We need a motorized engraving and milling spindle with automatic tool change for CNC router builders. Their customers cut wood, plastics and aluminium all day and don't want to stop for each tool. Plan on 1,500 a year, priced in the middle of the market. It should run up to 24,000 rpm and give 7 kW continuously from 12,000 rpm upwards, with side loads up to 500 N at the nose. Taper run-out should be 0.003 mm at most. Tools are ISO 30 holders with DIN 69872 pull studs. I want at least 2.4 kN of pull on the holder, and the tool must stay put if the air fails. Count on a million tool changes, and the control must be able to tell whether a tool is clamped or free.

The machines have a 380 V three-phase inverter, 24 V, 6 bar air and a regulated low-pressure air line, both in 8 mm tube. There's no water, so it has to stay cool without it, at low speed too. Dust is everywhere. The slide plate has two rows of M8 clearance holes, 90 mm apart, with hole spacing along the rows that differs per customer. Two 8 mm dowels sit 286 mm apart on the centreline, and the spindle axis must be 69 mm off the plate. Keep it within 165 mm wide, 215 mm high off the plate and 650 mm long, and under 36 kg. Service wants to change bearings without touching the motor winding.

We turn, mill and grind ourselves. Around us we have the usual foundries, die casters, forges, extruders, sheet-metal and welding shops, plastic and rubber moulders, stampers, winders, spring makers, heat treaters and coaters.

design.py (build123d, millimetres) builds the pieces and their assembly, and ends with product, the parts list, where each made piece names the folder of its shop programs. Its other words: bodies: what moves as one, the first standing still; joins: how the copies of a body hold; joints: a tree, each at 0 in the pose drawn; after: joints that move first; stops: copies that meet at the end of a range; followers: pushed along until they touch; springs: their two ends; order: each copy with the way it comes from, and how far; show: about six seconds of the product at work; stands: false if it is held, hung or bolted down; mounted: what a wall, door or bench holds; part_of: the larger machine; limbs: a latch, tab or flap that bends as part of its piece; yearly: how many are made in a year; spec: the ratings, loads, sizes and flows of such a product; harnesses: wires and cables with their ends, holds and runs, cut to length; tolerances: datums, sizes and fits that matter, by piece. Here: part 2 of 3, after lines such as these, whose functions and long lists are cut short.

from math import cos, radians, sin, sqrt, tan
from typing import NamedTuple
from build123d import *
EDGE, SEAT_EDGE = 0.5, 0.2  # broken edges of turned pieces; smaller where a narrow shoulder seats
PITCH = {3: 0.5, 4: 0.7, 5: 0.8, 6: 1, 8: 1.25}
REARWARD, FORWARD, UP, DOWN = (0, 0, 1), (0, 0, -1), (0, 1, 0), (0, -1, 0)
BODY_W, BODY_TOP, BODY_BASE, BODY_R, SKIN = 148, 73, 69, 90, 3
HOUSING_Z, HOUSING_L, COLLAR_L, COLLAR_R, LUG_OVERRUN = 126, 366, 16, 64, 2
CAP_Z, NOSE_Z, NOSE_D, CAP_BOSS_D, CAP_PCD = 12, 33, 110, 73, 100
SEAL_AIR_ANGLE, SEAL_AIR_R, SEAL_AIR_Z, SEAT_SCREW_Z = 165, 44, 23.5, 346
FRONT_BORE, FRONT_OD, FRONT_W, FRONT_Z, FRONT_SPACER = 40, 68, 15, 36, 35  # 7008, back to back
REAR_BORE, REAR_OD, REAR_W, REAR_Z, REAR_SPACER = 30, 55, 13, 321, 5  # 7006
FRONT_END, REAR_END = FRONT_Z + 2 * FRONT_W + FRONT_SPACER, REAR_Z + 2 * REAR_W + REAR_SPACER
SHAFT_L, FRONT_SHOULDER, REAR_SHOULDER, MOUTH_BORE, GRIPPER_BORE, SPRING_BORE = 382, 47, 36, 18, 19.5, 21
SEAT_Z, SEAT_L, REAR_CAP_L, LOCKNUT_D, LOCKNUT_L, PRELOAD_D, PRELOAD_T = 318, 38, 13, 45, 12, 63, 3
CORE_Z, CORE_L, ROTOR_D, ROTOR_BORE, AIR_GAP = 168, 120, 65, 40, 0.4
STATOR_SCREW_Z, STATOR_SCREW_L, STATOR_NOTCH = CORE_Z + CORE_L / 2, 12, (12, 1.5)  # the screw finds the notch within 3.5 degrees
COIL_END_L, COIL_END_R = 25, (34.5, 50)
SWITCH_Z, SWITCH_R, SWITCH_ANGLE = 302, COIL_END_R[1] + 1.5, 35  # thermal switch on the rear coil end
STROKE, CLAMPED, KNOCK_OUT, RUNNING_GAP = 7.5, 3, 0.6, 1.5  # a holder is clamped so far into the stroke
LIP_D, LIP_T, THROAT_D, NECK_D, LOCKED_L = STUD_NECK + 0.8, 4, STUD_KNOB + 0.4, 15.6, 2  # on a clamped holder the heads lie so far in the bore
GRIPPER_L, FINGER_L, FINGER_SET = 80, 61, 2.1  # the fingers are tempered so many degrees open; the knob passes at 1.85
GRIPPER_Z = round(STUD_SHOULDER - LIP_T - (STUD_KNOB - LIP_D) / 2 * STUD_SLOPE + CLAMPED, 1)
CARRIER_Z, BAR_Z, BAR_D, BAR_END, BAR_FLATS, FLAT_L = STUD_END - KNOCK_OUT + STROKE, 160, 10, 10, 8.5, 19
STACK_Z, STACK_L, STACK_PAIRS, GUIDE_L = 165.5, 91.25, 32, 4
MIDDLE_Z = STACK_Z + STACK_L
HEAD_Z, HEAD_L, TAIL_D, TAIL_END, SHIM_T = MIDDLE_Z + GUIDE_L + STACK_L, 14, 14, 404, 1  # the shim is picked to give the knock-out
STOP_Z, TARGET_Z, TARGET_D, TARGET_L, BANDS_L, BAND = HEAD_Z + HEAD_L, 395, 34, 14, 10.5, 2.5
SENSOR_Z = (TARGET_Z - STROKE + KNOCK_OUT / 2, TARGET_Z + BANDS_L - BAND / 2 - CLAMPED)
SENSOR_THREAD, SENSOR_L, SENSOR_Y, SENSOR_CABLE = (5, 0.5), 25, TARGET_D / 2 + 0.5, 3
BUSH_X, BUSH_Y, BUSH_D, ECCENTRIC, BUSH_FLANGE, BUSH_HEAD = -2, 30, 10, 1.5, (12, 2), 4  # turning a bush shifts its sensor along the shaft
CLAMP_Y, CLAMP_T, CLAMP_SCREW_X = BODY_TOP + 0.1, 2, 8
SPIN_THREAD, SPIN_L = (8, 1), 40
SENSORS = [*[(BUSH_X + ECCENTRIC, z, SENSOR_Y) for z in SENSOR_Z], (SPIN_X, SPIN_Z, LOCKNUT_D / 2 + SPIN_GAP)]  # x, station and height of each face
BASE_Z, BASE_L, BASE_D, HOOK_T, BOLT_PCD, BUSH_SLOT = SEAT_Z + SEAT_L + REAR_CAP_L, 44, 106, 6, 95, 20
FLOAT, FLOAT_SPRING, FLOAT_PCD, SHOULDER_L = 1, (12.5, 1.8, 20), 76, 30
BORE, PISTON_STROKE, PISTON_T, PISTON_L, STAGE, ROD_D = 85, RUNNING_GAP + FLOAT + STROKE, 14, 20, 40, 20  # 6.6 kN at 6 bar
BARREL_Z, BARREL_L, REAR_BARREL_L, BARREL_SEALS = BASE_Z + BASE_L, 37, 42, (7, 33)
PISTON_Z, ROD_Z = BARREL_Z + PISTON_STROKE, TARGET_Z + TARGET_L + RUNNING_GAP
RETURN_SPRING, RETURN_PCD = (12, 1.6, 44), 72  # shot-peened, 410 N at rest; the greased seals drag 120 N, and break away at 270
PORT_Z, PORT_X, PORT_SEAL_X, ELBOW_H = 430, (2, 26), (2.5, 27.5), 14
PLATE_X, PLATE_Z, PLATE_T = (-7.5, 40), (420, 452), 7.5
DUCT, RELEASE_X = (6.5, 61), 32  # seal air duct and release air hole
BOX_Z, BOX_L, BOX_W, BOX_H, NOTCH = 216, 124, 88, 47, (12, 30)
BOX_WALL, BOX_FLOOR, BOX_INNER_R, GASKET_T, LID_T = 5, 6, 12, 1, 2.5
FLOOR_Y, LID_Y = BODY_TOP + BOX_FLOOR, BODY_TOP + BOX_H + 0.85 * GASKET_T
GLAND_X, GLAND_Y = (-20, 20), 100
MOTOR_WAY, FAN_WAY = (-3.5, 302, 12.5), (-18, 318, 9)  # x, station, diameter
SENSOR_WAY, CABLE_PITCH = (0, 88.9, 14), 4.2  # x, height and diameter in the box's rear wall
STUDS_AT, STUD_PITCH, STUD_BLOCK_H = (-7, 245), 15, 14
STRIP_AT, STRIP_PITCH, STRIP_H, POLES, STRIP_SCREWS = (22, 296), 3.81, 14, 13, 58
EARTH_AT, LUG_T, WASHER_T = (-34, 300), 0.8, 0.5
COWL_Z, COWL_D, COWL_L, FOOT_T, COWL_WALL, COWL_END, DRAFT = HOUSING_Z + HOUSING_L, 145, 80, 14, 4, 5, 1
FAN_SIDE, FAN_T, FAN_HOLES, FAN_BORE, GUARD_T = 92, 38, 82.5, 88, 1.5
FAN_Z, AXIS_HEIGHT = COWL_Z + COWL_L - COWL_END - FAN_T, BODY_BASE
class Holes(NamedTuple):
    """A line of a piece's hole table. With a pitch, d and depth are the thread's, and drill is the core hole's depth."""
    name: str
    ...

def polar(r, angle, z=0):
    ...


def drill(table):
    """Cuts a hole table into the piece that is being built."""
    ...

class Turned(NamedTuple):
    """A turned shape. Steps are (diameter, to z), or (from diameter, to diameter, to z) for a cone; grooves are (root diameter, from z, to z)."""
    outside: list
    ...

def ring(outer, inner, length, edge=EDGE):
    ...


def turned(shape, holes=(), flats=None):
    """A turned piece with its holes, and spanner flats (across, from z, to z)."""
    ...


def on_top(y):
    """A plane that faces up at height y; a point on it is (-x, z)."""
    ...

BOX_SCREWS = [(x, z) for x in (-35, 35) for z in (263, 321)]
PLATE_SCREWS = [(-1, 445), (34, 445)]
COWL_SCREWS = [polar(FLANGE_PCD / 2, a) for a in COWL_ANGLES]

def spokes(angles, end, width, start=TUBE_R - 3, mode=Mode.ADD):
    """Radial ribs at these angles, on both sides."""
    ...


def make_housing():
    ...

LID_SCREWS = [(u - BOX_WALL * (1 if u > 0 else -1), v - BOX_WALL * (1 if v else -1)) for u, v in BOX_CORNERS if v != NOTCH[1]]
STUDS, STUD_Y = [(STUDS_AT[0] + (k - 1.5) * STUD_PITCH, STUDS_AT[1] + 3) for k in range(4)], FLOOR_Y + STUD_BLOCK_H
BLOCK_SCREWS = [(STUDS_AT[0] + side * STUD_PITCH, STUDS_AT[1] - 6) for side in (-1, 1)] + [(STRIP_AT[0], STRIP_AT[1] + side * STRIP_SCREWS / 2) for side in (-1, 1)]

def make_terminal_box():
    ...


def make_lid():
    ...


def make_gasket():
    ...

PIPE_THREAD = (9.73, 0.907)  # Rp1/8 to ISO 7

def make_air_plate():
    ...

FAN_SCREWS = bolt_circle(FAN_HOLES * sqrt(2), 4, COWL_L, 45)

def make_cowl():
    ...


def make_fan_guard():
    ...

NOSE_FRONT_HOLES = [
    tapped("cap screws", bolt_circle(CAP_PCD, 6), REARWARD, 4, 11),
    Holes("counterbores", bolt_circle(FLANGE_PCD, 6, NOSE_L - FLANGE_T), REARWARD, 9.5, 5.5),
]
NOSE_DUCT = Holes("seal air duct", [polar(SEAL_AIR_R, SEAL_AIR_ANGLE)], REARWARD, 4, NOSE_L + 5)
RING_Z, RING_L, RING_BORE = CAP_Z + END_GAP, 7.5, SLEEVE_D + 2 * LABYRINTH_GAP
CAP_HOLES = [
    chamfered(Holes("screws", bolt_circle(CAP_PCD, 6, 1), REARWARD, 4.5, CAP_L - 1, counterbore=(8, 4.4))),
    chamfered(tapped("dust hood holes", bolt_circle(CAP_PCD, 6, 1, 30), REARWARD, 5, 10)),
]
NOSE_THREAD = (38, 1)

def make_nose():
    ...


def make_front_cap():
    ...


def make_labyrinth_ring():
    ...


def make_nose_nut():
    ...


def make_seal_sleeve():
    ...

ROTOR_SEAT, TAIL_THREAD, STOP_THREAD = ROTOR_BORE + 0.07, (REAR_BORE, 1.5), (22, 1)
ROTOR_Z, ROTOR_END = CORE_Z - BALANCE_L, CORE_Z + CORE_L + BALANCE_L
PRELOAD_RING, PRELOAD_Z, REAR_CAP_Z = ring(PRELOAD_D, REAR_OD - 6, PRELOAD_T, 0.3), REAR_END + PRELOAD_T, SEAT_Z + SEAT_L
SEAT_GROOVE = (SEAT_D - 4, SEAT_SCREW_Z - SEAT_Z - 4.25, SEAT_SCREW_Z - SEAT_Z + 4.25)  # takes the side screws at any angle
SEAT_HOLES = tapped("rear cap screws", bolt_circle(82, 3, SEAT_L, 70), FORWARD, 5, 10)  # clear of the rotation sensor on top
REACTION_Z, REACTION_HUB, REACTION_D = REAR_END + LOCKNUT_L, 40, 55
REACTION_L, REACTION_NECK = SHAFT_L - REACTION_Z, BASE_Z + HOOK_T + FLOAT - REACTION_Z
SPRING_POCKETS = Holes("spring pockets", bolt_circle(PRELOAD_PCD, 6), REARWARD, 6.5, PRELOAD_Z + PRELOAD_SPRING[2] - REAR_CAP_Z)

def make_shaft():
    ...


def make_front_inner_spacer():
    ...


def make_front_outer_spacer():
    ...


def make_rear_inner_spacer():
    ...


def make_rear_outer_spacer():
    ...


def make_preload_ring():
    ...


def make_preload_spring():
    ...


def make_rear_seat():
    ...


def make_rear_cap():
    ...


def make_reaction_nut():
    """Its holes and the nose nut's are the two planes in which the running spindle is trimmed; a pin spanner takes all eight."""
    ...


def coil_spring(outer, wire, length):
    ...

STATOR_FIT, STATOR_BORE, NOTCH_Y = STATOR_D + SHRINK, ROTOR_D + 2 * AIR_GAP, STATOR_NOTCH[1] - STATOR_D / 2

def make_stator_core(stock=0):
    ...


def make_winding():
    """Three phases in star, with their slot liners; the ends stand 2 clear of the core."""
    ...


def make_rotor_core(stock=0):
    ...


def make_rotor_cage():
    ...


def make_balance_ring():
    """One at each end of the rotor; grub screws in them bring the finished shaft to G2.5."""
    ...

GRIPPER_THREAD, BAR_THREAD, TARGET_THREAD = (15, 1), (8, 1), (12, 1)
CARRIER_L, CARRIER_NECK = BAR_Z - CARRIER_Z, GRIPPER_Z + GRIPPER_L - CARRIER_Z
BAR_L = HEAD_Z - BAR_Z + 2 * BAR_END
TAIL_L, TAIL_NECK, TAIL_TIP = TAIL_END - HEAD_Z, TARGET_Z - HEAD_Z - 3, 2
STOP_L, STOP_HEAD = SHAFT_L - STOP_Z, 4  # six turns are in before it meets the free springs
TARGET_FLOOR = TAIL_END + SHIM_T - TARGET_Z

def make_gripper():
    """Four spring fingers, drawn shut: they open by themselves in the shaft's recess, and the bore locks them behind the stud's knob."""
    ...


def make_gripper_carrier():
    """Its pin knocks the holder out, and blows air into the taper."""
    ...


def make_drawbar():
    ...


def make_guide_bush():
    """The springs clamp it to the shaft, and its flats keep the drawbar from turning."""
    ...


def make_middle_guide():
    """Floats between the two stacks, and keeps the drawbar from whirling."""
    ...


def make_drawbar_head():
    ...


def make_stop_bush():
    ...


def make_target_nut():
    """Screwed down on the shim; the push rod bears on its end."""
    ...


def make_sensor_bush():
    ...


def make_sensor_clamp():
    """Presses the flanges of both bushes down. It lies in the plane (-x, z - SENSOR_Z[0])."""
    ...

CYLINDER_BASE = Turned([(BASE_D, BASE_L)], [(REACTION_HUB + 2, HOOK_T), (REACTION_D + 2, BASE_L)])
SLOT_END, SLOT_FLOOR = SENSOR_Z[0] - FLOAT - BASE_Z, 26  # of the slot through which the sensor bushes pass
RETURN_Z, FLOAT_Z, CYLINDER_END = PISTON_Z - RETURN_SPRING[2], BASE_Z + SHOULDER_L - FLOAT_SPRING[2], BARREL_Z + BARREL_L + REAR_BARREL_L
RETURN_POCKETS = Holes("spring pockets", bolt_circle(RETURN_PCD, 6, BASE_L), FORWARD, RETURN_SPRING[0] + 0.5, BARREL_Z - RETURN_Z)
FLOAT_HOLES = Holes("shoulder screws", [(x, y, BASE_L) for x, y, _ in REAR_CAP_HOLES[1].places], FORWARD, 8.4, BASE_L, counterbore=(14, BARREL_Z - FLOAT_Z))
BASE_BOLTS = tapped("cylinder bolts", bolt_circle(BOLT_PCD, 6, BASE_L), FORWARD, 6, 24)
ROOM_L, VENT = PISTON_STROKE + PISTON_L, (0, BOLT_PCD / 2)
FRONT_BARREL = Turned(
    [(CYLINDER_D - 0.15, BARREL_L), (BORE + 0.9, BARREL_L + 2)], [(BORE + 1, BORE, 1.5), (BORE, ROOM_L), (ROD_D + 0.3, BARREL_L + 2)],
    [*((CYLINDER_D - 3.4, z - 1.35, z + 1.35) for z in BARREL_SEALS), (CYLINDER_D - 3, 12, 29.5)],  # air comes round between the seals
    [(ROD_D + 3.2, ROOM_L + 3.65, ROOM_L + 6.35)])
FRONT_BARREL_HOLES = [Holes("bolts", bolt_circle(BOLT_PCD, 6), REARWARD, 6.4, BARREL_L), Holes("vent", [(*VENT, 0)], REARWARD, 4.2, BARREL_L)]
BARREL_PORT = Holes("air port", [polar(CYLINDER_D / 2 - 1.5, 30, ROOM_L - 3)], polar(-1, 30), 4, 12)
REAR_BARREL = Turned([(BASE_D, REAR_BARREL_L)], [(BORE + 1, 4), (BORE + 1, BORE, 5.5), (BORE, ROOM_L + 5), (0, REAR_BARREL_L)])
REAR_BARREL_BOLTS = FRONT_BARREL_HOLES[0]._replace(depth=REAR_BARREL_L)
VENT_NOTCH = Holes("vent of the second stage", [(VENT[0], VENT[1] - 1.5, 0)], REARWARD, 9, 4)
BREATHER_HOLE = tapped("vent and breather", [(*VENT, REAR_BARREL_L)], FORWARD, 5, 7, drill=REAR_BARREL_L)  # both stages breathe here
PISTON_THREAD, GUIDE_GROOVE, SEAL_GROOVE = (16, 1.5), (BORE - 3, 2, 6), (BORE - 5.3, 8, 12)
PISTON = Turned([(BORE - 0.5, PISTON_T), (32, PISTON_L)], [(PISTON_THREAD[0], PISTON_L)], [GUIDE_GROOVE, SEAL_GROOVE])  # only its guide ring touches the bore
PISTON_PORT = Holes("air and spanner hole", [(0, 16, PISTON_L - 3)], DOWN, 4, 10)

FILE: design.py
PIN_L = PISTON_Z - ROD_Z
LAND = (PIN_L + PISTON_L, PIN_L + STAGE)
PUSH_ROD = Turned(
    [(12, PIN_L), (PISTON_THREAD[0], LAND[0]), (ROD_D, LAND[1]), (PISTON_THREAD[0], LAND[1] + PISTON_L - 2)],
    [(1.5, 8), (6, LAND[1] + PISTON_L - 2)],  # feeds the second stage, and through the jet cleans the taper
    [(13.6, LAND[0] - 6, LAND[0]), (13.6, LAND[1], LAND[1] + 3)], edge=0.4)
ROD_PORT = Holes("air port", [(0, 6.8, LAND[0] - 3)], DOWN, 4, 6)


def make_cylinder_base():
    with BuildPart() as base:
        revolve(CYLINDER_BASE.section(), Axis.Z)
        with BuildSketch(on_top(SLOT_FLOOR)), Locations((0, SLOT_END + BASE_L / 2)):
            SlotCenterToCenter(BASE_L, BUSH_SLOT, rotation=90)
        extrude(amount=BASE_D, mode=Mode.SUBTRACT)
        drill([RETURN_POCKETS, FLOAT_HOLES, BASE_BOLTS])
    return base.part


def make_front_barrel():
    return turned(FRONT_BARREL, [*FRONT_BARREL_HOLES, BARREL_PORT])


def make_rear_barrel():
    return turned(REAR_BARREL, [REAR_BARREL_BOLTS, VENT_NOTCH, BREATHER_HOLE])


def make_piston():
    return turned(PISTON, [PISTON_PORT])


def make_push_rod():
    return turned(PUSH_ROD, [ROD_PORT])


def make_return_spring():
    return coil_spring(*RETURN_SPRING)


def make_float_spring():
    return coil_spring(*FLOAT_SPRING)


# ---------------------------------------------------------------- bought parts, their outsides
def screw(kind, d, length):
    """Socket screws to ISO 4762, 7380, 10642 and 4026."""
    head = {"cap": [(1.5 * d + 1, 0), (1.5 * d + 1, 0.9 * d), (1.3 * d + 1, d)], "button": [(1.9 * d, 0), (1.9 * d, 0.1 * d), (1.6 * d, 0.35 * d), (d, 0.55 * d)],
            "countersunk": [(2.24 * d, 0)], "set": []}[kind]
    top, key = head[-1][1] if head else 0, {"cap": d - 1, "set": d / 2}.get(kind, 0.65 * d)
    with BuildPart() as part:
        with BuildSketch(Plane.XZ):
            shank = [(0, -length), (0.8 * d, -length), (d, 0.1 * d - length), (d, -0.62 * d if kind == "countersunk" else 0)]
            Polygon(*[(w / 2, z) for w, z in shank + head + [(0, top)]], align=None)
        revolve(axis=Axis.Z)
        with BuildSketch(Plane.XY.offset(top)):
            RegularPolygon(key / 2, 6, major_radius=False)
        extrude(amount=-0.45 * d, mode=Mode.SUBTRACT)
    return part.part


def shoulder_screw():
    """ISO 7379, M6 under a shoulder of 8."""
    shape = Turned([(6, 11), (8, 11 + SHOULDER_L), (13, 16.5 + SHOULDER_L)], [(0, 16.5 + SHOULDER_L)], edge=SEAT_EDGE)
    with BuildPart() as part:
        revolve(shape.section().moved(Pos(0, 0, -11)), Axis.Z)
        with BuildSketch(Plane.XY.offset(SHOULDER_L + 5.5)):
            RegularPolygon(2, 6, major_radius=False)
        extrude(amount=-3.3, mode=Mode.SUBTRACT)
    return part.part


def breather():
    with BuildPart() as part:
        revolve(Turned([(5, 5), (7.5, 12)], [(3, 12)]).section().moved(Pos(0, 0, -5)), Axis.Z)
        add(nut(5, 8, 3))
    return part.part


def nut(d, across, height):
    with BuildPart() as part:
        with BuildSketch():
            RegularPolygon(across / 2, 6, major_radius=False)
            Circle(d / 2, mode=Mode.SUBTRACT)
        extrude(amount=height)
    return part.part


def o_ring(bore, cord):
    return Torus((bore + cord) / 2, cord / 2)


def bearing(bore, outer, width):
    """The inner ring, and the outer ring with balls and shields."""
    race, land = bore + 0.28 * (outer - bore), outer - 0.28 * (outer - bore)
    return turned(ring(race, bore, width)), turned(Turned([(outer, width)], [(land, 1), (race + 0.2, width - 1), (land, width)]))


def locknut():
    with BuildPart() as part:
        revolve(Turned([(REAR_SHOULDER, 1), (LOCKNUT_D, LOCKNUT_L)], [(REAR_BORE, LOCKNUT_L)]).section(), Axis.Z)
        with PolarLocations(LOCKNUT_D / 2, 4):
            Box(4, 5, 2 * LOCKNUT_L, mode=Mode.SUBTRACT)
    return part.part


def disc_stack():
    """Nested pairs of discs 20 x 10.2 x 1.25, turn about."""
    step, lift = STACK_L / STACK_PAIRS, STACK_L / STACK_PAIRS - 2.5
    outer = [(r, z) for k in range(0, STACK_PAIRS, 2) for r, z in ((10, k * step), (10, k * step + 2.5), (5.6, (k + 1) * step), (10, (k + 1) * step + lift))]
    inner = [(r, z) for k in range(0, STACK_PAIRS, 2) for r, z in ((9.5, k * step), (5.1, k * step + lift), (5.1, (k + 2) * step - lift))]
    with BuildPart() as part:
        with BuildSketch(Plane.XZ):
            Polygon(*outer, (10, STACK_L), (9.5, STACK_L), *inner[::-1], align=None)
        revolve(axis=Axis.Z)
    return part.part


def elbow():
    """Push-in elbow, R1/8 to a tube of 8 that leaves along Y."""
    with BuildPart() as part:
        revolve(Turned([(PIPE_THREAD[0], 6), (12, 6 + ELBOW_H)], [(0, 6 + ELBOW_H)], edge=0).section().moved(Pos(0, 0, -6)), Axis.Z)
        with BuildSketch():
            RegularPolygon(6.5, 6, major_radius=False)
        extrude(amount=3)
        with Locations((0, 0, ELBOW_H)):
            Sphere(6.3, rotation=(0, 45, 45))
        with Locations(Plane((0, 0, ELBOW_H), z_dir=(0, 1, 0))):
            add(turned(Turned([(11, 5), (13.5, 16), (10, 17), (13, 19)], [(0, 19)])))
        drill([Holes("tube", [(0, 19, ELBOW_H)], DOWN, 5, 21, counterbore=(8, 15)), Holes("stem", [(0, 0, -6)], REARWARD, 5.5, 6 + ELBOW_H)])
    return part.part


def gland():
    with BuildPart() as part:
        revolve(Turned([(20, 8), (22, 16), (24, 28), (24, 18, 33)], [(12, 33)]).section().moved(Pos(0, 0, -8)), Axis.Z)
        add(nut(20, 24, 4))
    return part.part


def grommet(hole, bore):
    """Lines a hole through the box's floor and the housing's skin."""
    length, oversize = BOX_FLOOR + SKIN, 0.15 * (hole - bore)
    return turned(Turned([(hole + oversize, length), (hole + 3, length + 1.5)], [(bore, length + 1.5)], edge=0.3)).moved(Pos(0, 0, -length))


def sensor_grommet():
    """Grips three cables in the box's wall."""
    hole, length = SENSOR_WAY[2], BOX_WALL + 1.5
    holes = Holes("cables", [(0, row * CABLE_PITCH, 0) for row in (-1, 0, 1)], REARWARD, SENSOR_CABLE, length)
    return turned(Turned([(hole + 1, BOX_WALL), (hole + 3, length)], [(0, length)], edge=0.3), [holes]).moved(Pos(0, 0, -BOX_WALL))


def stud_block():
    """Four M5 studs: earth, U, V and W."""
    with BuildPart() as part:
        with Locations((0, -1, 0)):
            Box(4 * STUD_PITCH, 20, STUD_BLOCK_H, align=(Align.CENTER, Align.CENTER, Align.MIN))
        with Locations((0, 3, STUD_BLOCK_H)), GridLocations(STUD_PITCH, 0, 4, 1):
            Cylinder(2.5, 11, align=(Align.CENTER, Align.CENTER, Align.MIN))
        drill([Holes("screws", [(side * STUD_PITCH, -6, STUD_BLOCK_H) for side in (-1, 1)], FORWARD, 3.4, STUD_BLOCK_H, counterbore=(6.5, STUD_BLOCK_H - 5))])
    return part.part


def terminal_strip():
    """Each pole has two entries on top: one for the spindle's wire, one for the machine's."""
    with BuildPart() as part:
        Box(14, STRIP_SCREWS + 8, 5, align=(Align.CENTER, Align.CENTER, Align.MIN))
        Box(14, POLES * STRIP_PITCH + 1, STRIP_H, align=(Align.CENTER, Align.CENTER, Align.MIN))
        with Locations((0, 0, STRIP_H)), GridLocations(7, STRIP_PITCH, 2, POLES):
            Cylinder(1.5, 12, mode=Mode.SUBTRACT)
        drill([Holes("screws", [(0, side * STRIP_SCREWS / 2, 5) for side in (-1, 1)], FORWARD, 3.4, 5)])
    return part.part


def fan():
    """The frame with its motor, and the impeller."""
    with BuildPart() as frame:
        with BuildSketch():
            RectangleRounded(FAN_SIDE, FAN_SIDE, 5)
            Circle(FAN_BORE / 2, mode=Mode.SUBTRACT)
            with Locations(*[p[:2] for p in FAN_SCREWS]):
                Circle(2.25, mode=Mode.SUBTRACT)
        extrude(amount=FAN_T)
        with BuildSketch():
            Circle(19)
            spokes((45, -45), FAN_BORE / 2 + 1, 4, 15)
        extrude(amount=4)
        Cylinder(15, 30, align=(Align.CENTER, Align.CENTER, Align.MIN))
    with BuildPart() as impeller:
        with Locations((0, 0, 20)), PolarLocations(29.5, 7):
            Box(24, 26, 1.5, rotation=(50, 0, 0))
        revolve(Turned([(40, 30)], [(30.1, 25.1), (0, 30)]).section().moved(Pos(0, 0, 5)), Axis.Z)
    return frame.part, impeller.part


AXIS = Location(Plane((0, 0, AXIS_HEIGHT), x_dir=(-1, 0, 0), z_dir=(0, 1, 0)))


def at(z, x=0, y=0):
    return AXIS * Pos(x, y, z)


def facing(z, place, way):
    """At a place of the piece that starts at station z, with Z pointing that way."""
    return at(z) * Location(Plane(place, z_dir=way))


def above(x, z, y):
    return at(z, x) * Location(on_top(y))


def point(z, x=0, y=0):
    return [-x, z, AXIS_HEIGHT + y]


def radial(angle):
    return [-cos(radians(angle)), 0, sin(radians(angle))]


if __name__ == "__main__":
    front_inner, front_outer = bearing(FRONT_BORE, FRONT_OD, FRONT_W)
    rear_inner, rear_outer = bearing(REAR_BORE, REAR_OD, REAR_W)
    front_row, rear_row = (FRONT_Z, FRONT_END - FRONT_W), (REAR_Z, REAR_END - REAR_W)
    fan_frame, impeller = fan()
    stages = (PISTON_Z, PISTON_Z + STAGE)
    assembly = Compound(children=[
        at(HOUSING_Z) * make_housing(),  # Housing-1
        at(NOSE_Z) * make_nose(),  # Nose-1
        at(CAP_Z) * make_front_cap(),  # Front cap-1
        at(RING_Z) * make_labyrinth_ring(),  # Labyrinth ring-1
        at(0) * make_nose_nut(),  # Nose nut-1
        at(CAP_Z) * make_seal_sleeve(),  # Seal sleeve-1
        at(0) * make_shaft(),  # Shaft-1
        *[at(z) * front_inner for z in front_row],  # Front bearing inner ring
        *[at(z) * front_outer for z in front_row],  # Front bearing outer ring
        at(FRONT_Z + FRONT_W) * make_front_inner_spacer(),  # Front inner spacer-1
        at(FRONT_Z + FRONT_W) * make_front_outer_spacer(),  # Front outer spacer-1
        *[at(z) * rear_inner for z in rear_row],  # Rear bearing inner ring
        *[at(z) * rear_outer for z in rear_row],  # Rear bearing outer ring
        at(REAR_Z + REAR_W) * make_rear_inner_spacer(),  # Rear inner spacer-1
        at(REAR_Z + REAR_W) * make_rear_outer_spacer(),  # Rear outer spacer-1
        at(REAR_END) * locknut(),  # Locknut-1
        at(SEAT_Z) * make_rear_seat(),  # Rear seat-1
        at(REAR_END) * make_preload_ring(),  # Preload ring-1
        at(REAR_CAP_Z) * make_rear_cap(),  # Rear cap-1
        at(REACTION_Z) * make_reaction_nut(),  # Reaction nut-1
        *[at(PRELOAD_Z, x, y) * make_preload_spring() for x, y, _ in SPRING_POCKETS.places],  # Preload spring
        at(CORE_Z) * make_stator_core(),  # Stator core-1
        at(CORE_Z) * make_winding(),  # Winding-1
        at(SWITCH_Z) * Rot(0, 0, SWITCH_ANGLE) * Pos(0, SWITCH_R) * Box(6, 3, 10),  # Thermal switch-1
        at(CORE_Z) * make_rotor_core(),  # Rotor core-1
        at(CORE_Z) * make_rotor_cage(),  # Rotor cage-1
        *[place * make_balance_ring() for place in (at(ROTOR_Z), at(ROTOR_END) * Rot(180, 0, 0))],  # Balance ring
        at(GRIPPER_Z) * make_gripper(),  # Gripper-1
        at(CARRIER_Z) * make_gripper_carrier(),  # Gripper carrier-1
        at(BAR_Z - BAR_END) * make_drawbar(),  # Drawbar-1
        at(STACK_Z - GUIDE_L) * make_guide_bush(),  # Guide bush-1
        *[at(z) * disc_stack() for z in (STACK_Z, HEAD_Z - STACK_L)],  # Disc spring stack
        at(MIDDLE_Z) * make_middle_guide(),  # Middle guide-1
        at(HEAD_Z) * make_drawbar_head(),  # Drawbar head-1
        at(STOP_Z) * make_stop_bush(),  # Stop bush-1
        at(TAIL_END) * turned(ring(10, 5, SHIM_T, 0)),  # Setting shim-1
        at(TARGET_Z) * make_target_nut(),  # Target nut-1
        at(BASE_Z) * make_cylinder_base(),  # Cylinder base-1
        at(BARREL_Z) * make_front_barrel(),  # Front barrel-1
        at(BARREL_Z + BARREL_L) * make_rear_barrel(),  # Rear barrel-1
        *[at(z) * make_piston() for z in stages],  # Piston
        at(ROD_Z) * make_push_rod(),  # Push rod-1
        *[at(RETURN_Z, x, y) * make_return_spring() for x, y, _ in RETURN_POCKETS.places],  # Return spring
        *[at(FLOAT_Z, x, y) * make_float_spring() for x, y, _ in FLOAT_HOLES.places],  # Float spring
        *[at(z + sum(SEAL_GROOVE[1:]) / 2) * o_ring(79.5, 3) for z in stages],  # Piston seal
        *[at(z + GUIDE_GROOVE[1]) * turned(ring(BORE - 0.2, GUIDE_GROOVE[0], 4, 0)) for z in stages],  # Guide ring
        at(CYLINDER_END, *VENT) * breather(),  # Breather-1
        at(BARREL_Z + ROOM_L + 5) * o_ring(19.5, 2),  # Rod seal-1
        *[at(BARREL_Z + z) * o_ring(104, 2) for z in BARREL_SEALS],  # Barrel seal
        at(NOSE_Z - 0.6, *NOSE_DUCT.places[0][:2]) * o_ring(4, 1.5),  # Cap seal-1
        *[above(x, PORT_Z, BODY_TOP - 0.6) * o_ring(13, 1.5) for x in PORT_SEAL_X],  # Port seal
        *[above(*face) * turned(ring(SENSOR_THREAD[0], 0, SENSOR_L, SEAT_EDGE)) for face in SENSORS[:2]],  # Sensor
        above(*SENSORS[2]) * turned(ring(SPIN_THREAD[0], 0, SPIN_L, SEAT_EDGE)),  # Rotation sensor-1
        *[above(BUSH_X, z, BUSH_Y) * Rot(0, 0, 90) * make_sensor_bush() for z in SENSOR_Z],  # Sensor bush
        above(0, SENSOR_Z[0], CLAMP_Y) * make_sensor_clamp(),  # Sensor clamp-1
        above(0, PORT_Z, BODY_TOP) * make_air_plate(),  # Air plate-1
        *[above(x, PORT_Z, BODY_TOP + PLATE_T) * elbow() for x in PORT_X],  # Air elbow
        above(0, BOX_Z, BODY_TOP) * make_terminal_box(),  # Terminal box-1
        above(0, BOX_Z, (BODY_TOP + BOX_H + LID_Y - GASKET_T) / 2) * make_gasket(),  # Gasket-1
        above(0, BOX_Z, LID_Y) * make_lid(),  # Lid-1
        *[at(BOX_Z + BOX_L, x, GLAND_Y) * gland() for x in GLAND_X],  # Cable gland
        above(*MOTOR_WAY[:2], FLOOR_Y) * grommet(MOTOR_WAY[2], 10.5),  # Motor grommet-1
        at(BOX_Z + BOX_L, *SENSOR_WAY[:2]) * sensor_grommet(),  # Sensor grommet-1
        above(*FAN_WAY[:2], FLOOR_Y) * grommet(FAN_WAY[2], 2.4),  # Fan grommet-1
        above(*STUDS_AT, FLOOR_Y) * stud_block(),  # Power terminal block-1
        above(*STRIP_AT, FLOOR_Y) * terminal_strip(),  # Signal terminal strip-1
        at(COWL_Z) * make_cowl(),  # Cowl-1
        at(FAN_Z) * fan_frame,  # Fan-1
        at(FAN_Z) * impeller,  # Fan impeller-1
        at(COWL_Z + COWL_L) * make_fan_guard(),  # Fan guard-1
        *[facing(CAP_Z + 4.4, p, FORWARD) * screw("cap", 4, 25) for p in CAP_HOLES[0].places],  # Cap screw
        *[facing(NOSE_Z + 5.5, p, FORWARD) * screw("cap", 5, 16) for p in NOSE_FRONT_HOLES[1].places],  # Flange screw
        facing(SEAL_AIR_Z, polar(NOSE_D / 2 - 1, SEAL_AIR_ANGLE), polar(1, SEAL_AIR_ANGLE)) * screw("set", 5, 5),  # Air plug-1
        at(COWL_Z - 0.5, *DUCT) * screw("set", 5, 5),  # Air plug-2
        facing(STATOR_SCREW_Z, (0, NOTCH_Y - STATOR_SCREW_L, 0), DOWN) * screw("set", 5, STATOR_SCREW_L),  # Stator screw-1
        *[facing(SEAT_SCREW_Z, (side * (SEAT_GROOVE[0] / 2 + 20), 0, 0), (side, 0, 0)) * screw("set", 8, 20) for side in (-1, 1)],  # Seat screw
        *[at(BASE_Z - 5.5, x, y) * screw("cap", 5, 16) for x, y, _ in SEAT_HOLES.places],  # Rear cap screw
        *[at(BASE_Z, x, y) * shoulder_screw() for x, y, _ in FLOAT_HOLES.places],  # Shoulder screw
        *[at(CYLINDER_END, x, y) * screw("cap", 6, 100) for x, y, _ in BASE_BOLTS.places],  # Cylinder bolt
        *[above(CLAMP_SCREW_X, z, CLAMP_Y + CLAMP_T) * screw("cap", 3, 8) for z in SENSOR_Z],  # Sensor clamp screw
        *[at(COWL_Z + COWL_L, x, y) * screw("cap", 5, 90) for x, y, _ in COWL_SCREWS],  # Cowl screw
        *[at(COWL_Z + COWL_L + GUARD_T, x, y) * screw("cap", 4, 50) for x, y, _ in FAN_SCREWS],  # Fan screw
        *[at(FAN_Z, x, y) * Rot(180, 0, 0) * nut(4, 7, 5) for x, y, _ in FAN_SCREWS],  # Fan nut
        *[above(x, z, BODY_TOP + PLATE_T) * screw("countersunk", 4, 16) for x, z in PLATE_SCREWS],  # Plate screw
        *[above(x, z, FLOOR_Y) * screw("cap", 4, 14) for x, z in BOX_SCREWS],  # Box screw
        *[above(x, z, FLOOR_Y + 5) * screw("cap", 3, 10) for x, z in BLOCK_SCREWS],  # Terminal screw
        *[above(x, z, STUD_Y + LUG_T) * turned(ring(10, 5.3, WASHER_T, 0)) for x, z in STUDS],  # Terminal washer
        *[above(x, z, STUD_Y + LUG_T + WASHER_T) * nut(5, 8, 4.7) for x, z in STUDS],  # Terminal nut
        above(*EARTH_AT, FLOOR_Y + LUG_T) * turned(ring(9, 4.3, WASHER_T, 0)),  # Earth washer-1
        above(*EARTH_AT, FLOOR_Y + LUG_T + WASHER_T) * screw("cap", 4, 14),  # Earth screw-1
        *[above(-u, BOX_Z + v, LID_Y + LID_T) * screw("button", 3, 10) for u, v in LID_SCREWS],  # Lid screw
    ])


def made(material, finish):
    return {"material": material, "finish": finish}


def bought(name, finish="steel", thread=None, **more):
    """A thread is (male, diameter, pitch, from z, to z)."""
    if thread:
        more["threads"] = [{"male": thread[0], "d": thread[1], "pitch": thread[2], "from": [0, 0, thread[3]], "to": [0, 0, thread[4]]}]
    return {"bought": name, "finish": finish, **more}


def threaded(piece, *threads):
    return {**piece, "threads": [{"male": male, "d": d, "pitch": pitch, "from": [0, 0, start], "to": [0, 0, end]} for male, (d, pitch), start, end in threads]}


def copies(name, count):
    return [f"{name}-{k + 1}" for k in range(count)]


def put(way, travel, *names):
    """A step of assembly; a name without a number is its only copy."""
    return {"put": [n if n[0] == "@" or n[-1].isdigit() else n + "-1" for n in names], **({"from": way, "travel": travel} if way else {})}


def first(name):
    return put(None, 0, name)


FRONT, REAR, TOP, BELOW, NEAR, FAR = [0, -1, 0], [0, 1, 0], [0, 0, 1], [0, 0, -1], [1, 0, 0], [-1, 0, 0]
STAINLESS, ALLOY, CASE_STEEL = made("stainless steel 420", "stainless steel"), made("alloy steel 42CrMo4", "steel"), made("case-hardening steel 16MnCr5", "steel")
RING_STEEL, ALUMINIUM, SPRING = made("bearing steel 100Cr6", "steel"), made("aluminium 6061-T6", "aluminium"), made("spring steel", "steel")
CORE_STEEL, NON_MAGNETIC, BLACK = made("electrical steel M270-35A", "steel"), made("stainless steel 303", "stainless steel"), "#303032 paint"
FRONT_BEARING = bought("angular contact bearing 7008, 40x68x15, P4, ceramic balls, sealed", material="bearing steel 100Cr6")
REAR_BEARING = bought("angular contact bearing 7006, 30x55x13, P4, ceramic balls, sealed", material="bearing steel 100Cr6")
FAN = bought("axial fan 92x92x38, 24 V 12 W", "black plastic", material="PBT-GF30 V0")
MADE = {
    "Housing": made("aluminium 6063-T6", "aluminium"), "Nose": STAINLESS, "Front cap": STAINLESS, "Labyrinth ring": STAINLESS, "Seal sleeve": STAINLESS,
    "Nose nut": threaded(STAINLESS, (False, NOSE_THREAD, 0, CAP_Z)),
    "Shaft": threaded(CASE_STEEL, (True, NOSE_THREAD, 0, 12.5), (True, TAIL_THREAD, REAR_END + 1, SHAFT_L), (False, STOP_THREAD, STOP_Z - 2, SHAFT_L)),
    "Front inner spacer": RING_STEEL, "Front outer spacer": RING_STEEL, "Rear inner spacer": RING_STEEL, "Rear outer spacer": RING_STEEL,
    "Rear seat": ALLOY, "Preload ring": ALLOY, "Preload spring": SPRING, "Return spring": SPRING,
    "Stator core": CORE_STEEL, "Winding": made("copper winding", "copper"), "Rotor core": CORE_STEEL,
    "Rotor cage": made("aluminium A380", "aluminium"),
    "Gripper": threaded(SPRING, (False, GRIPPER_THREAD, GRIPPER_L - 12, GRIPPER_L)),
    "Gripper carrier": threaded(ALLOY, (True, GRIPPER_THREAD, CARRIER_NECK - 10, CARRIER_NECK - 2), (False, BAR_THREAD, CARRIER_L - 12, CARRIER_L)),
    "Drawbar": threaded(ALLOY, (True, BAR_THREAD, 0, BAR_END - 2), (True, BAR_THREAD, BAR_L - BAR_END + 2, BAR_L)),
    "Drawbar head": threaded(ALLOY, (False, BAR_THREAD, 0, 12), (True, TARGET_THREAD, TAIL_NECK + 2, TAIL_L - TAIL_TIP)),
    "Guide bush": ALLOY, "Stop bush": threaded(ALLOY, (True, STOP_THREAD, 0, STOP_L - 2)), "Target nut": threaded(ALLOY, (False, TARGET_THREAD, 0, TARGET_FLOOR - 1.5)),
    "Cylinder base": ALUMINIUM, "Front barrel": ALUMINIUM, "Rear barrel": ALUMINIUM, "Piston": threaded(ALUMINIUM, (False, PISTON_THREAD, 0, PISTON_L)),
    "Push rod": threaded(ALLOY, (True, PISTON_THREAD, PIN_L, LAND[0] - 6), (True, PISTON_THREAD, LAND[1] + 3, LAND[1] + PISTON_L - 2)),
    "Air plate": ALUMINIUM, "Gasket": made("rubber NBR", "black rubber"),
    "Terminal box": made("aluminium 6061-T6", BLACK), "Lid": made("aluminium 5052-H32", BLACK),  # masked under the screws, which earth them
    "Cowl": made("aluminium A356", BLACK), "Fan guard": made("stainless steel 304", "stainless steel"),
    "Rear cap": ALLOY, "Reaction nut": threaded(ALLOY, (False, TAIL_THREAD, 0, REACTION_L)), "Float spring": SPRING,
    "Balance ring": ALLOY, "Sensor bush": NON_MAGNETIC, "Sensor clamp": made("stainless steel 304", "stainless steel"), "Middle guide": ALLOY,
}
BOUGHT = {
    "Front bearing inner ring": FRONT_BEARING, "Front bearing outer ring": FRONT_BEARING, "Rear bearing inner ring": REAR_BEARING, "Rear bearing outer ring": REAR_BEARING,
    "Locknut": bought("precision locknut M30x1.5, self-locking", thread=(False, *TAIL_THREAD, 0, LOCKNUT_L), material="steel C45"),
    "Disc spring stack": bought("disc spring stack, 64 discs 20x10.2x1.25, 1.75 high, in nested pairs, free length 96, 430 N/mm", "blackened steel",
                                material="spring steel"),
    "Thermal switch": bought("thermal switch 130 C, normally closed, 250 V 2.5 A", "white plastic", grams=2),
    "Sensor": bought("inductive sensor M5x0.5 x 25, flush, range 1, PNP, 24 V 0.2 W", thread=(True, *SENSOR_THREAD, 0, SENSOR_L), grams=4),
    "Rotation sensor": bought("Hall speed sensor M8x1 x 40 for steel teeth, 0 to 15 kHz, PNP, 24 V", thread=(True, *SPIN_THREAD, 0, SPIN_L), grams=10),
    "Setting shim": bought("shim DIN 988 5x10, 0.5 to 1.5 thick", material="spring steel"),
    "Shoulder screw": bought("shoulder screw ISO 7379 8x30, M6", "blackened steel", (True, 6, PITCH[6], 0, -11), material="alloy steel 42CrMo4"),
    "Guide ring": bought("split piston guide ring 85x82x4", "brown plastic", material="PTFE", flexible=True),
    "Breather": bought("sintered bronze breather M5", "brass", (True, 5, PITCH[5], 0, -5), grams=2),
    "Air elbow": bought("push-in elbow for tube 8, R1/8 taper thread with sealant", "#c8c8c8 plastic", (True, *PIPE_THREAD, 0, -6), grams=14),
    **{name: bought(kind, "black rubber", material="rubber NBR") for name, kind in {
        "Motor grommet": "grommet for a hole of 12.5", "Sensor grommet": "sealing grommet for a hole of 14, three cables of 3", "Fan grommet": "sealing grommet for a hole of 9"}.items()},
    "Cable gland": bought("cable gland M20x1.5", "black plastic", (True, 20, 1.5, 0, -8), material="PA6"),
    "Power terminal block": bought("terminal block, 4 brass studs M5, 690 V 32 A", "black plastic", material="bakelite", threads=[
        {"male": True, "d": 5, "pitch": PITCH[5], "from": [STUDS_AT[0] - x, 3, STUD_BLOCK_H], "to": [STUDS_AT[0] - x, 3, STUD_BLOCK_H + 11]} for x, _ in STUDS]),
    "Signal terminal strip": bought("push-in terminal strip, 13 poles at 3.81, 160 V 6 A", "grey plastic", material="PA6 V0"),
    "Fan": {**FAN, "grams": 140}, "Fan impeller": {**FAN, "grams": 50},
    **{name: {"bought": size} for name, size in {
        "Piston seal": "ORING 79.5x3", "Rod seal": "ORING 19.5x2", "Barrel seal": "ORING 104x2", "Cap seal": "ORING 4x1.5", "Port seal": "ORING 13x1.5",
        "Air plug": "ISO4026 M5x5", "Seat screw": "ISO4026 M8x20", "Terminal nut": "ISO4032 M5", "Earth screw": "ISO4762 M4x14",
        "Stator screw": "ISO4026 M5x12", "Terminal washer": "DIN137 M5", "Earth washer": "DIN137 M4",
        "Cylinder bolt": "ISO4762 M6x100", "Rear cap screw": "ISO4762 M5x16", "Cowl screw": "ISO4762 M5x90", "Fan screw": "ISO4762 M4x50", "Fan nut": "ISO10511 M4",
        "Box screw": "ISO4762 M4x14", "Terminal screw": "ISO4762 M3x10", "Lid screw": "ISO7380 M3x10"}.items()},
    **{name: bought(size, "stainless steel") for name, size in {
        "Cap screw": "ISO4762 M4x25", "Flange screw": "ISO4762 M5x16", "Sensor clamp screw": "ISO4762 M3x8", "Plate screw": "ISO10642 M4x16"}.items()},
}
GROMMETS = ["Motor grommet-1", "Fan grommet-1", "Sensor grommet-1"]
LOCKED_THREADS = [  # anaerobic threadlocker; in the pistons and plugs it also seals
    ("Nose nut-1", "Shaft-1"), ("Stop bush-1", "Shaft-1"), ("Gripper-1", "Gripper carrier-1"), ("Gripper carrier-1", "Drawbar-1"), ("Drawbar head-1", "Drawbar-1"),
    ("Target nut-1", "Drawbar head-1"), ("Piston-1", "Push rod-1"), ("Piston-2", "Push rod-1"), ("Air plug-1", "Front cap-1"), ("Air plug-2", "Housing-1"), ("Stator screw-1", "Housing-1"),
    ("Reaction nut-1", "Shaft-1"), ("Seat screw-1", "Housing-1"), ("Seat screw-2", "Housing-1"), ("Sensor-1", "Sensor bush-1"), ("Sensor-2", "Sensor bush-2"),
    ("Rotation sensor-1", "Rear cap-1")]
ORDER = [
    {"group": "stator", "steps": [first("Stator core"), {**first("Winding"), "in_place": "wound"}, put(TOP, 20, "Thermal switch")]},
    {"group": "rotor", "steps": [first("Rotor core"), put(REAR, 145, "Rotor cage")]},
    {"group": "cap", "steps": [first("Front cap"), put(FRONT, 20, "Labyrinth ring"), put(radial(SEAL_AIR_ANGLE), 15, "Air plug-1"), put(REAR, 10, "Cap seal")]},
    {"group": "drawbar", "steps": [
        first("Drawbar"), put(FRONT, 30, "Guide bush"), put(FRONT, 20, "Gripper carrier"), put(FRONT, 70, "Gripper"), put(REAR, 200, "Disc spring stack-1"),
        put(REAR, 110, "Middle guide"), put(REAR, 110, "Disc spring stack-2"), put(REAR, 20, "Drawbar head")]},
    {"group": "shaft", "steps": [  # the rotor is then ground true to the journals, and the whole is balanced in its two rings
        first("Shaft"), put(REAR, 240, "Balance ring-1"), put(REAR, 240, "@rotor"), put(REAR, 100, "Balance ring-2"), put(REAR, 330, "@drawbar"), put(REAR, 45, "Stop bush")]},
    {"group": "cartridge", "steps": [
        first("@shaft"), put(FRONT, 150, "Nose"), put(FRONT, 110, "Front bearing inner ring-2", "Front bearing outer ring-2"),
        put(FRONT, 95, "Front inner spacer", "Front outer spacer"), put(FRONT, 60, "Front bearing inner ring-1", "Front bearing outer ring-1"),
        put(FRONT, 45, "Seal sleeve"), put(FRONT, 45, "@cap"), put(FRONT, 50, *copies("Cap screw", 6)), put(FRONT, 25, "Nose nut"),
        put(REAR, 90, "Rear bearing inner ring-1", "Rear bearing outer ring-1"), put(REAR, 75, "Rear inner spacer", "Rear outer spacer"),
        put(REAR, 70, "Rear bearing inner ring-2", "Rear bearing outer ring-2"), put(REAR, 60, "Locknut")]},
    {"group": "rear cap", "steps": [first("Rear cap"), put(FRONT, 20, *copies("Preload spring", 6))]},
    {"group": "piston 1", "steps": [first("Piston-1"), {**put(None, 0, "Piston seal-1", "Guide ring-1"), "in_place": "opened"}, put(REAR, 35, "Push rod")]},
    {"group": "piston 2", "steps": [first("Piston-2"), {**put(None, 0, "Piston seal-2", "Guide ring-2"), "in_place": "opened"}]},
    {"group": "barrels", "steps": [
        first("Front barrel"), {**put(None, 0, "Rod seal", *copies("Barrel seal", 2)), "in_place": "opened"},  # the rod seal is folded in
        put(FRONT, 75, "@piston 1"), put(REAR, 30, "@piston 2"), put(REAR, 40, "Rear barrel"), put(REAR, 15, "Breather")]},
    *[{"group": f"sensor {k}", "steps": [first(f"Sensor bush-{k}"), put(BELOW, 20, f"Sensor-{k}")]} for k in (1, 2)],
    {"group": "fan", "steps": [
        first("Cowl"), put(FRONT, 90, "Fan", "Fan impeller"), put(REAR, 10, "Fan guard"), put(REAR, 60, *copies("Fan screw", 4)), put(FRONT, 50, *copies("Fan nut", 4))]},
    first("Housing"), put(FRONT, 250, "Rear seat"), put(NEAR, 30, "Seat screw-1"), put(FAR, 30, "Seat screw-2"), put(FRONT, 195, "@stator"), put(BELOW, 20, "Stator screw"),
    put(FRONT, 290, "@cartridge"), put(FRONT, 130, *copies("Flange screw", 6)), put(REAR, 150, "Preload ring"), put(REAR, 145, "@rear cap"), put(REAR, 150, *copies("Rear cap screw", 3)),
    put(TOP, 60, "Rotation sensor"),
    put(REAR, 130, "Cylinder base"), put(REAR, 120, *copies("Float spring", 3)), put(REAR, 140, *copies("Shoulder screw", 3)), put(REAR, 135, "Reaction nut"),
    put(REAR, 95, "Setting shim"), put(REAR, 105, "Target nut"),  # the spindle is now run up, and trimmed in the nose nut and the reaction nut
    put(REAR, 120, *copies("Return spring", 6)), put(REAR, 90, "@barrels"), put(REAR, 110, *copies("Cylinder bolt", 6)), put(REAR, 15, "Air plug-2"),
    put(TOP, 65, "@sensor 1"), put(TOP, 65, "@sensor 2"), put(TOP, 10, "Sensor clamp"), put(TOP, 15, *copies("Sensor clamp screw", 2)),
    put(TOP, 10, *copies("Port seal", 2)), put(TOP, 20, "Air plate"), put(TOP, 25, *copies("Plate screw", 2)), put(TOP, 20, *copies("Air elbow", 2)),
    put(TOP, 30, "Terminal box"), put(TOP, 60, *copies("Box screw", 4)), put(TOP, 55, *GROMMETS[:2]), put(REAR, 10, GROMMETS[2]),
    put(TOP, 50, "Power terminal block", "Signal terminal strip"), put(TOP, 50, *copies("Terminal screw", 4)),
    put(TOP, 45, *copies("Terminal washer", 4), "Earth washer"), put(TOP, 40, *copies("Terminal nut", 4)), put(TOP, 60, "Earth screw"),
    put(REAR, 20, *copies("Cable gland", 2)), put(REAR, 30, "@fan"), put(REAR, 100, *copies("Cowl screw", 4)),
    put(TOP, 10, "Gasket"), put(TOP, 10, "Lid"), put(TOP, 20, *copies("Lid screw", 4)),
]


def end(copy, by, place, out, **more):
    return {"on": copy, "by": by, "at": place, "out": out, **more}


def lug(x, z):
    return end("Power terminal block-1", "ring M5", point(z, x, STUD_Y), REAR, row=TOP, fitted_in_place=True)


def rising(way, dx=0, dz=0):
    """Up through one of the holes into the box."""
    return [point(way[1] + dz, way[0] + dx, y) for y in (BODY_TOP - 12, FLOOR_Y + 12)]


def signal_lead(name, source, way, first_pole, size, cores):
    """A unit's own wires, dressed along a way and down into neighbouring poles of the strip. Cores are (net, colour, amps)."""
    z, x = STRIP_AT[1] + (first_pole + (len(cores) - POLES - 2) / 2) * STRIP_PITCH, STRIP_AT[0] - 3.5
    strip = end("Signal terminal strip-1", "spring", point(z, x, FLOOR_Y + STRIP_H), TOP, row=REAR, pitch=STRIP_PITCH)
    return {"name": name, "after": "Terminal screw-4", "ends": {"unit": source, "strip": strip},
            "runs": [{"via": ["unit", 0, *way, point(z, x - 6, LID_Y - 9), "strip"], "dressed": True}],
            "wires": [[net, f"unit.{k + 1}", f"strip.{k + 1}", f"{size} {colour} PTFE", amps] for k, (net, colour, amps) in enumerate(cores)]}

def sensor_lead(k, row, net, length):
    """Up its hole and forward into the box, where the jacket ends. The rows lie one above the other in the grommet."""
    (x, z, face), y, wall = SENSORS[k], SENSOR_WAY[1] + row * CABLE_PITCH, BOX_Z + BOX_L
    cores = [("+24V", "brown", 0.1), ("0V", "blue", 0.1), (net, "black", 0.1)]
    jacket = {"by": "strip", "at": point(wall - 12, SENSOR_WAY[0], y), "along": FRONT}
    lead = signal_lead(f"Sensor {k + 1}", jacket, [point(wall - 20, 4, y)], 6 + 3 * row, "AWG26", cores)
    copy, tail = ("Rotation sensor-1", SPIN_L) if k == 2 else (f"Sensor-{k + 1}", SENSOR_L)
    lead["ends"]["sensor"] = end(copy, "lead", point(z, x, face + tail), TOP)
    lead["holds"] = {"wall": {"by": "Sensor grommet-1", "at": point(wall - 2, SENSOR_WAY[0], y), "along": FRONT}}
    bend = [point(z - 12 + 12 * cos(radians(a)), x, y - 12 + 12 * sin(radians(a))) for a in (0, 30, 60, 90)]
    lead["runs"].append(["sensor", length, *bend, "wall", 10, "unit"])
    lead["cables"] = [{"kind": "3x0.14 sensor cable", "d": SENSOR_CABLE, "from": "sensor", "to": "unit",
                       "cores": [[name, str(n + 1), str(n + 1), colour, amps] for n, (name, colour, amps) in enumerate(cores)]}]
    return lead


PHASES = {"U": "black", "V": "brown", "W": "grey"}
FAN_PLUG, FAN_CORES = point(COWL_Z + 18, 4, 48), [("FAN+", "red", 0.5), ("FAN-", "black", 0.5)]
SWITCH_SIDE = Vector(3, SWITCH_R).rotate(Axis.Z, SWITCH_ANGLE)
HARNESSES = [  # each unit's leads are threaded as it goes in, and only connected at the step named
    {"name": "Motor leads", "after": "Terminal screw-4",
     "ends": {"coils": end("Winding-1", "lead", point(MOTOR_WAY[1] - 2, MOTOR_WAY[0], COIL_END_R[1]), TOP, row=NEAR, pitch=2.7),
              **{net: lug(*stud) for net, stud in zip(PHASES, STUDS[1:])}},
     "holds": {"fork": {"at": point(MOTOR_WAY[1] - 16, MOTOR_WAY[0], STUD_Y + 7), "along": FRONT}},
     "runs": [{"via": ["coils", 0, *rising(MOTOR_WAY, dz=-2), "fork"], "dressed": True}, ["fork", 32, "U"], ["fork", 29, "V"], ["fork", 36, "W"]],
     "wires": [[net, f"coils.{k + 1}", f"{net}.1", f"2.5 mm2 {colour} PTFE", 17] for k, (net, colour) in enumerate(PHASES.items())]},
    {"name": "Earth", "after": "Terminal screw-4",
     "ends": {"stud": lug(*STUDS[0]), "frame": end("Earth screw-1", "ring M4", point(EARTH_AT[1], EARTH_AT[0], FLOOR_Y), FRONT, row=TOP)},
     "runs": [["stud", 45, "frame"]], "wires": [["PE", "stud.1", "frame.1", "2.5 mm2 green-yellow PTFE"]]},
    signal_lead("Thermal switch", end("Thermal switch-1", "lead", point(SWITCH_Z, SWITCH_SIDE.X, SWITCH_SIDE.Y), radial(SWITCH_ANGLE), row=REAR, pitch=2),
                [point(SWITCH_Z + 3, -16, COIL_END_R[1]), point(SWITCH_Z + 3, -5, COIL_END_R[1] + 2), *rising(MOTOR_WAY, dz=3.5)],
                1, "AWG22", [("TH1", "white", 0.05), ("TH2", "white", 0.05)]),
    sensor_lead(0, 0, "RELEASED", 90), sensor_lead(1, 1, "CLAMPED", 108), sensor_lead(2, -1, "TURNING", 39.5),
    signal_lead("Fan lead", {"by": "JST SM 2", "at": FAN_PLUG, "out": NEAR, "row": REAR, "mates": "Fan tail.plug"},
                [*[point(z, FAN_WAY[0], BODY_TOP - 11) for z in (COWL_Z + 6, FAN_WAY[1])], rising(FAN_WAY)[1]], 12, "AWG22", FAN_CORES),
    {"name": "Fan tail", "after": "@fan",  # unplugs under the cowl, so that the fan is changed with the box shut
     "ends": {"fan": end("Fan-1", "lead", point(FAN_Z + 3, 30, FAN_SIDE / 2), TOP, row=NEAR, pitch=1.6),
              "plug": {"by": "JST SM 2", "at": FAN_PLUG, "out": FAR, "row": REAR, "mates": "Fan lead.unit"}},
     "runs": [["fan", 90, point(FAN_Z - 10, 48, 30), point(FAN_Z - 18, 38, 22), "plug"]],
     "wires": [[net, f"fan.{k + 1}", f"plug.{k + 1}", f"AWG22 {colour} PTFE", amps] for k, (net, colour, amps) in enumerate(FAN_CORES)]},
]
CONTACT = RUNNING_GAP + FLOAT
UNLOCKED = CONTACT + CLAMPED + LOCKED_L
FINGERS = {f"finger {k + 1}": 45 + 90 * k for k in range(4)}


def finger(name, angle):
    """One quarter of the gripper, ahead of its root. It springs open once its head has left the locking bore."""
    (x, y, _), root = polar(GRIPPER_BORE, angle), FINGER_L - 3
    return {"name": name, "of": "Gripper-1", "box": [[min(x, 0), min(y, 0), -1], [max(x, 0), max(y, 0), root]], "axis": radial(angle - 90),
            "at": point(GRIPPER_Z + root, *polar(NECK_D / 2 - 1, angle)[:2]), "range": [0, FINGER_SET], "after": {"float": FLOAT, "release": PISTON_STROKE}}


def released(stroke, spread=0):
    """The middle guide goes half as far as the drawbar."""
    return {"release": stroke, "middle": (stroke - CONTACT) / 2, **dict.fromkeys(FINGERS, spread)}


product = {
    "name": "Air-cooled ISO 30 motor spindle with automatic tool change",
    "yearly": 1500,
    "part_of": "CNC router",
    "stands": False,
    "mounted": ["Housing-1"],
    "pieces": {**{name: {"folder": name.lower().replace(" ", "_"), **piece} for name, piece in MADE.items()}, **BOUGHT},
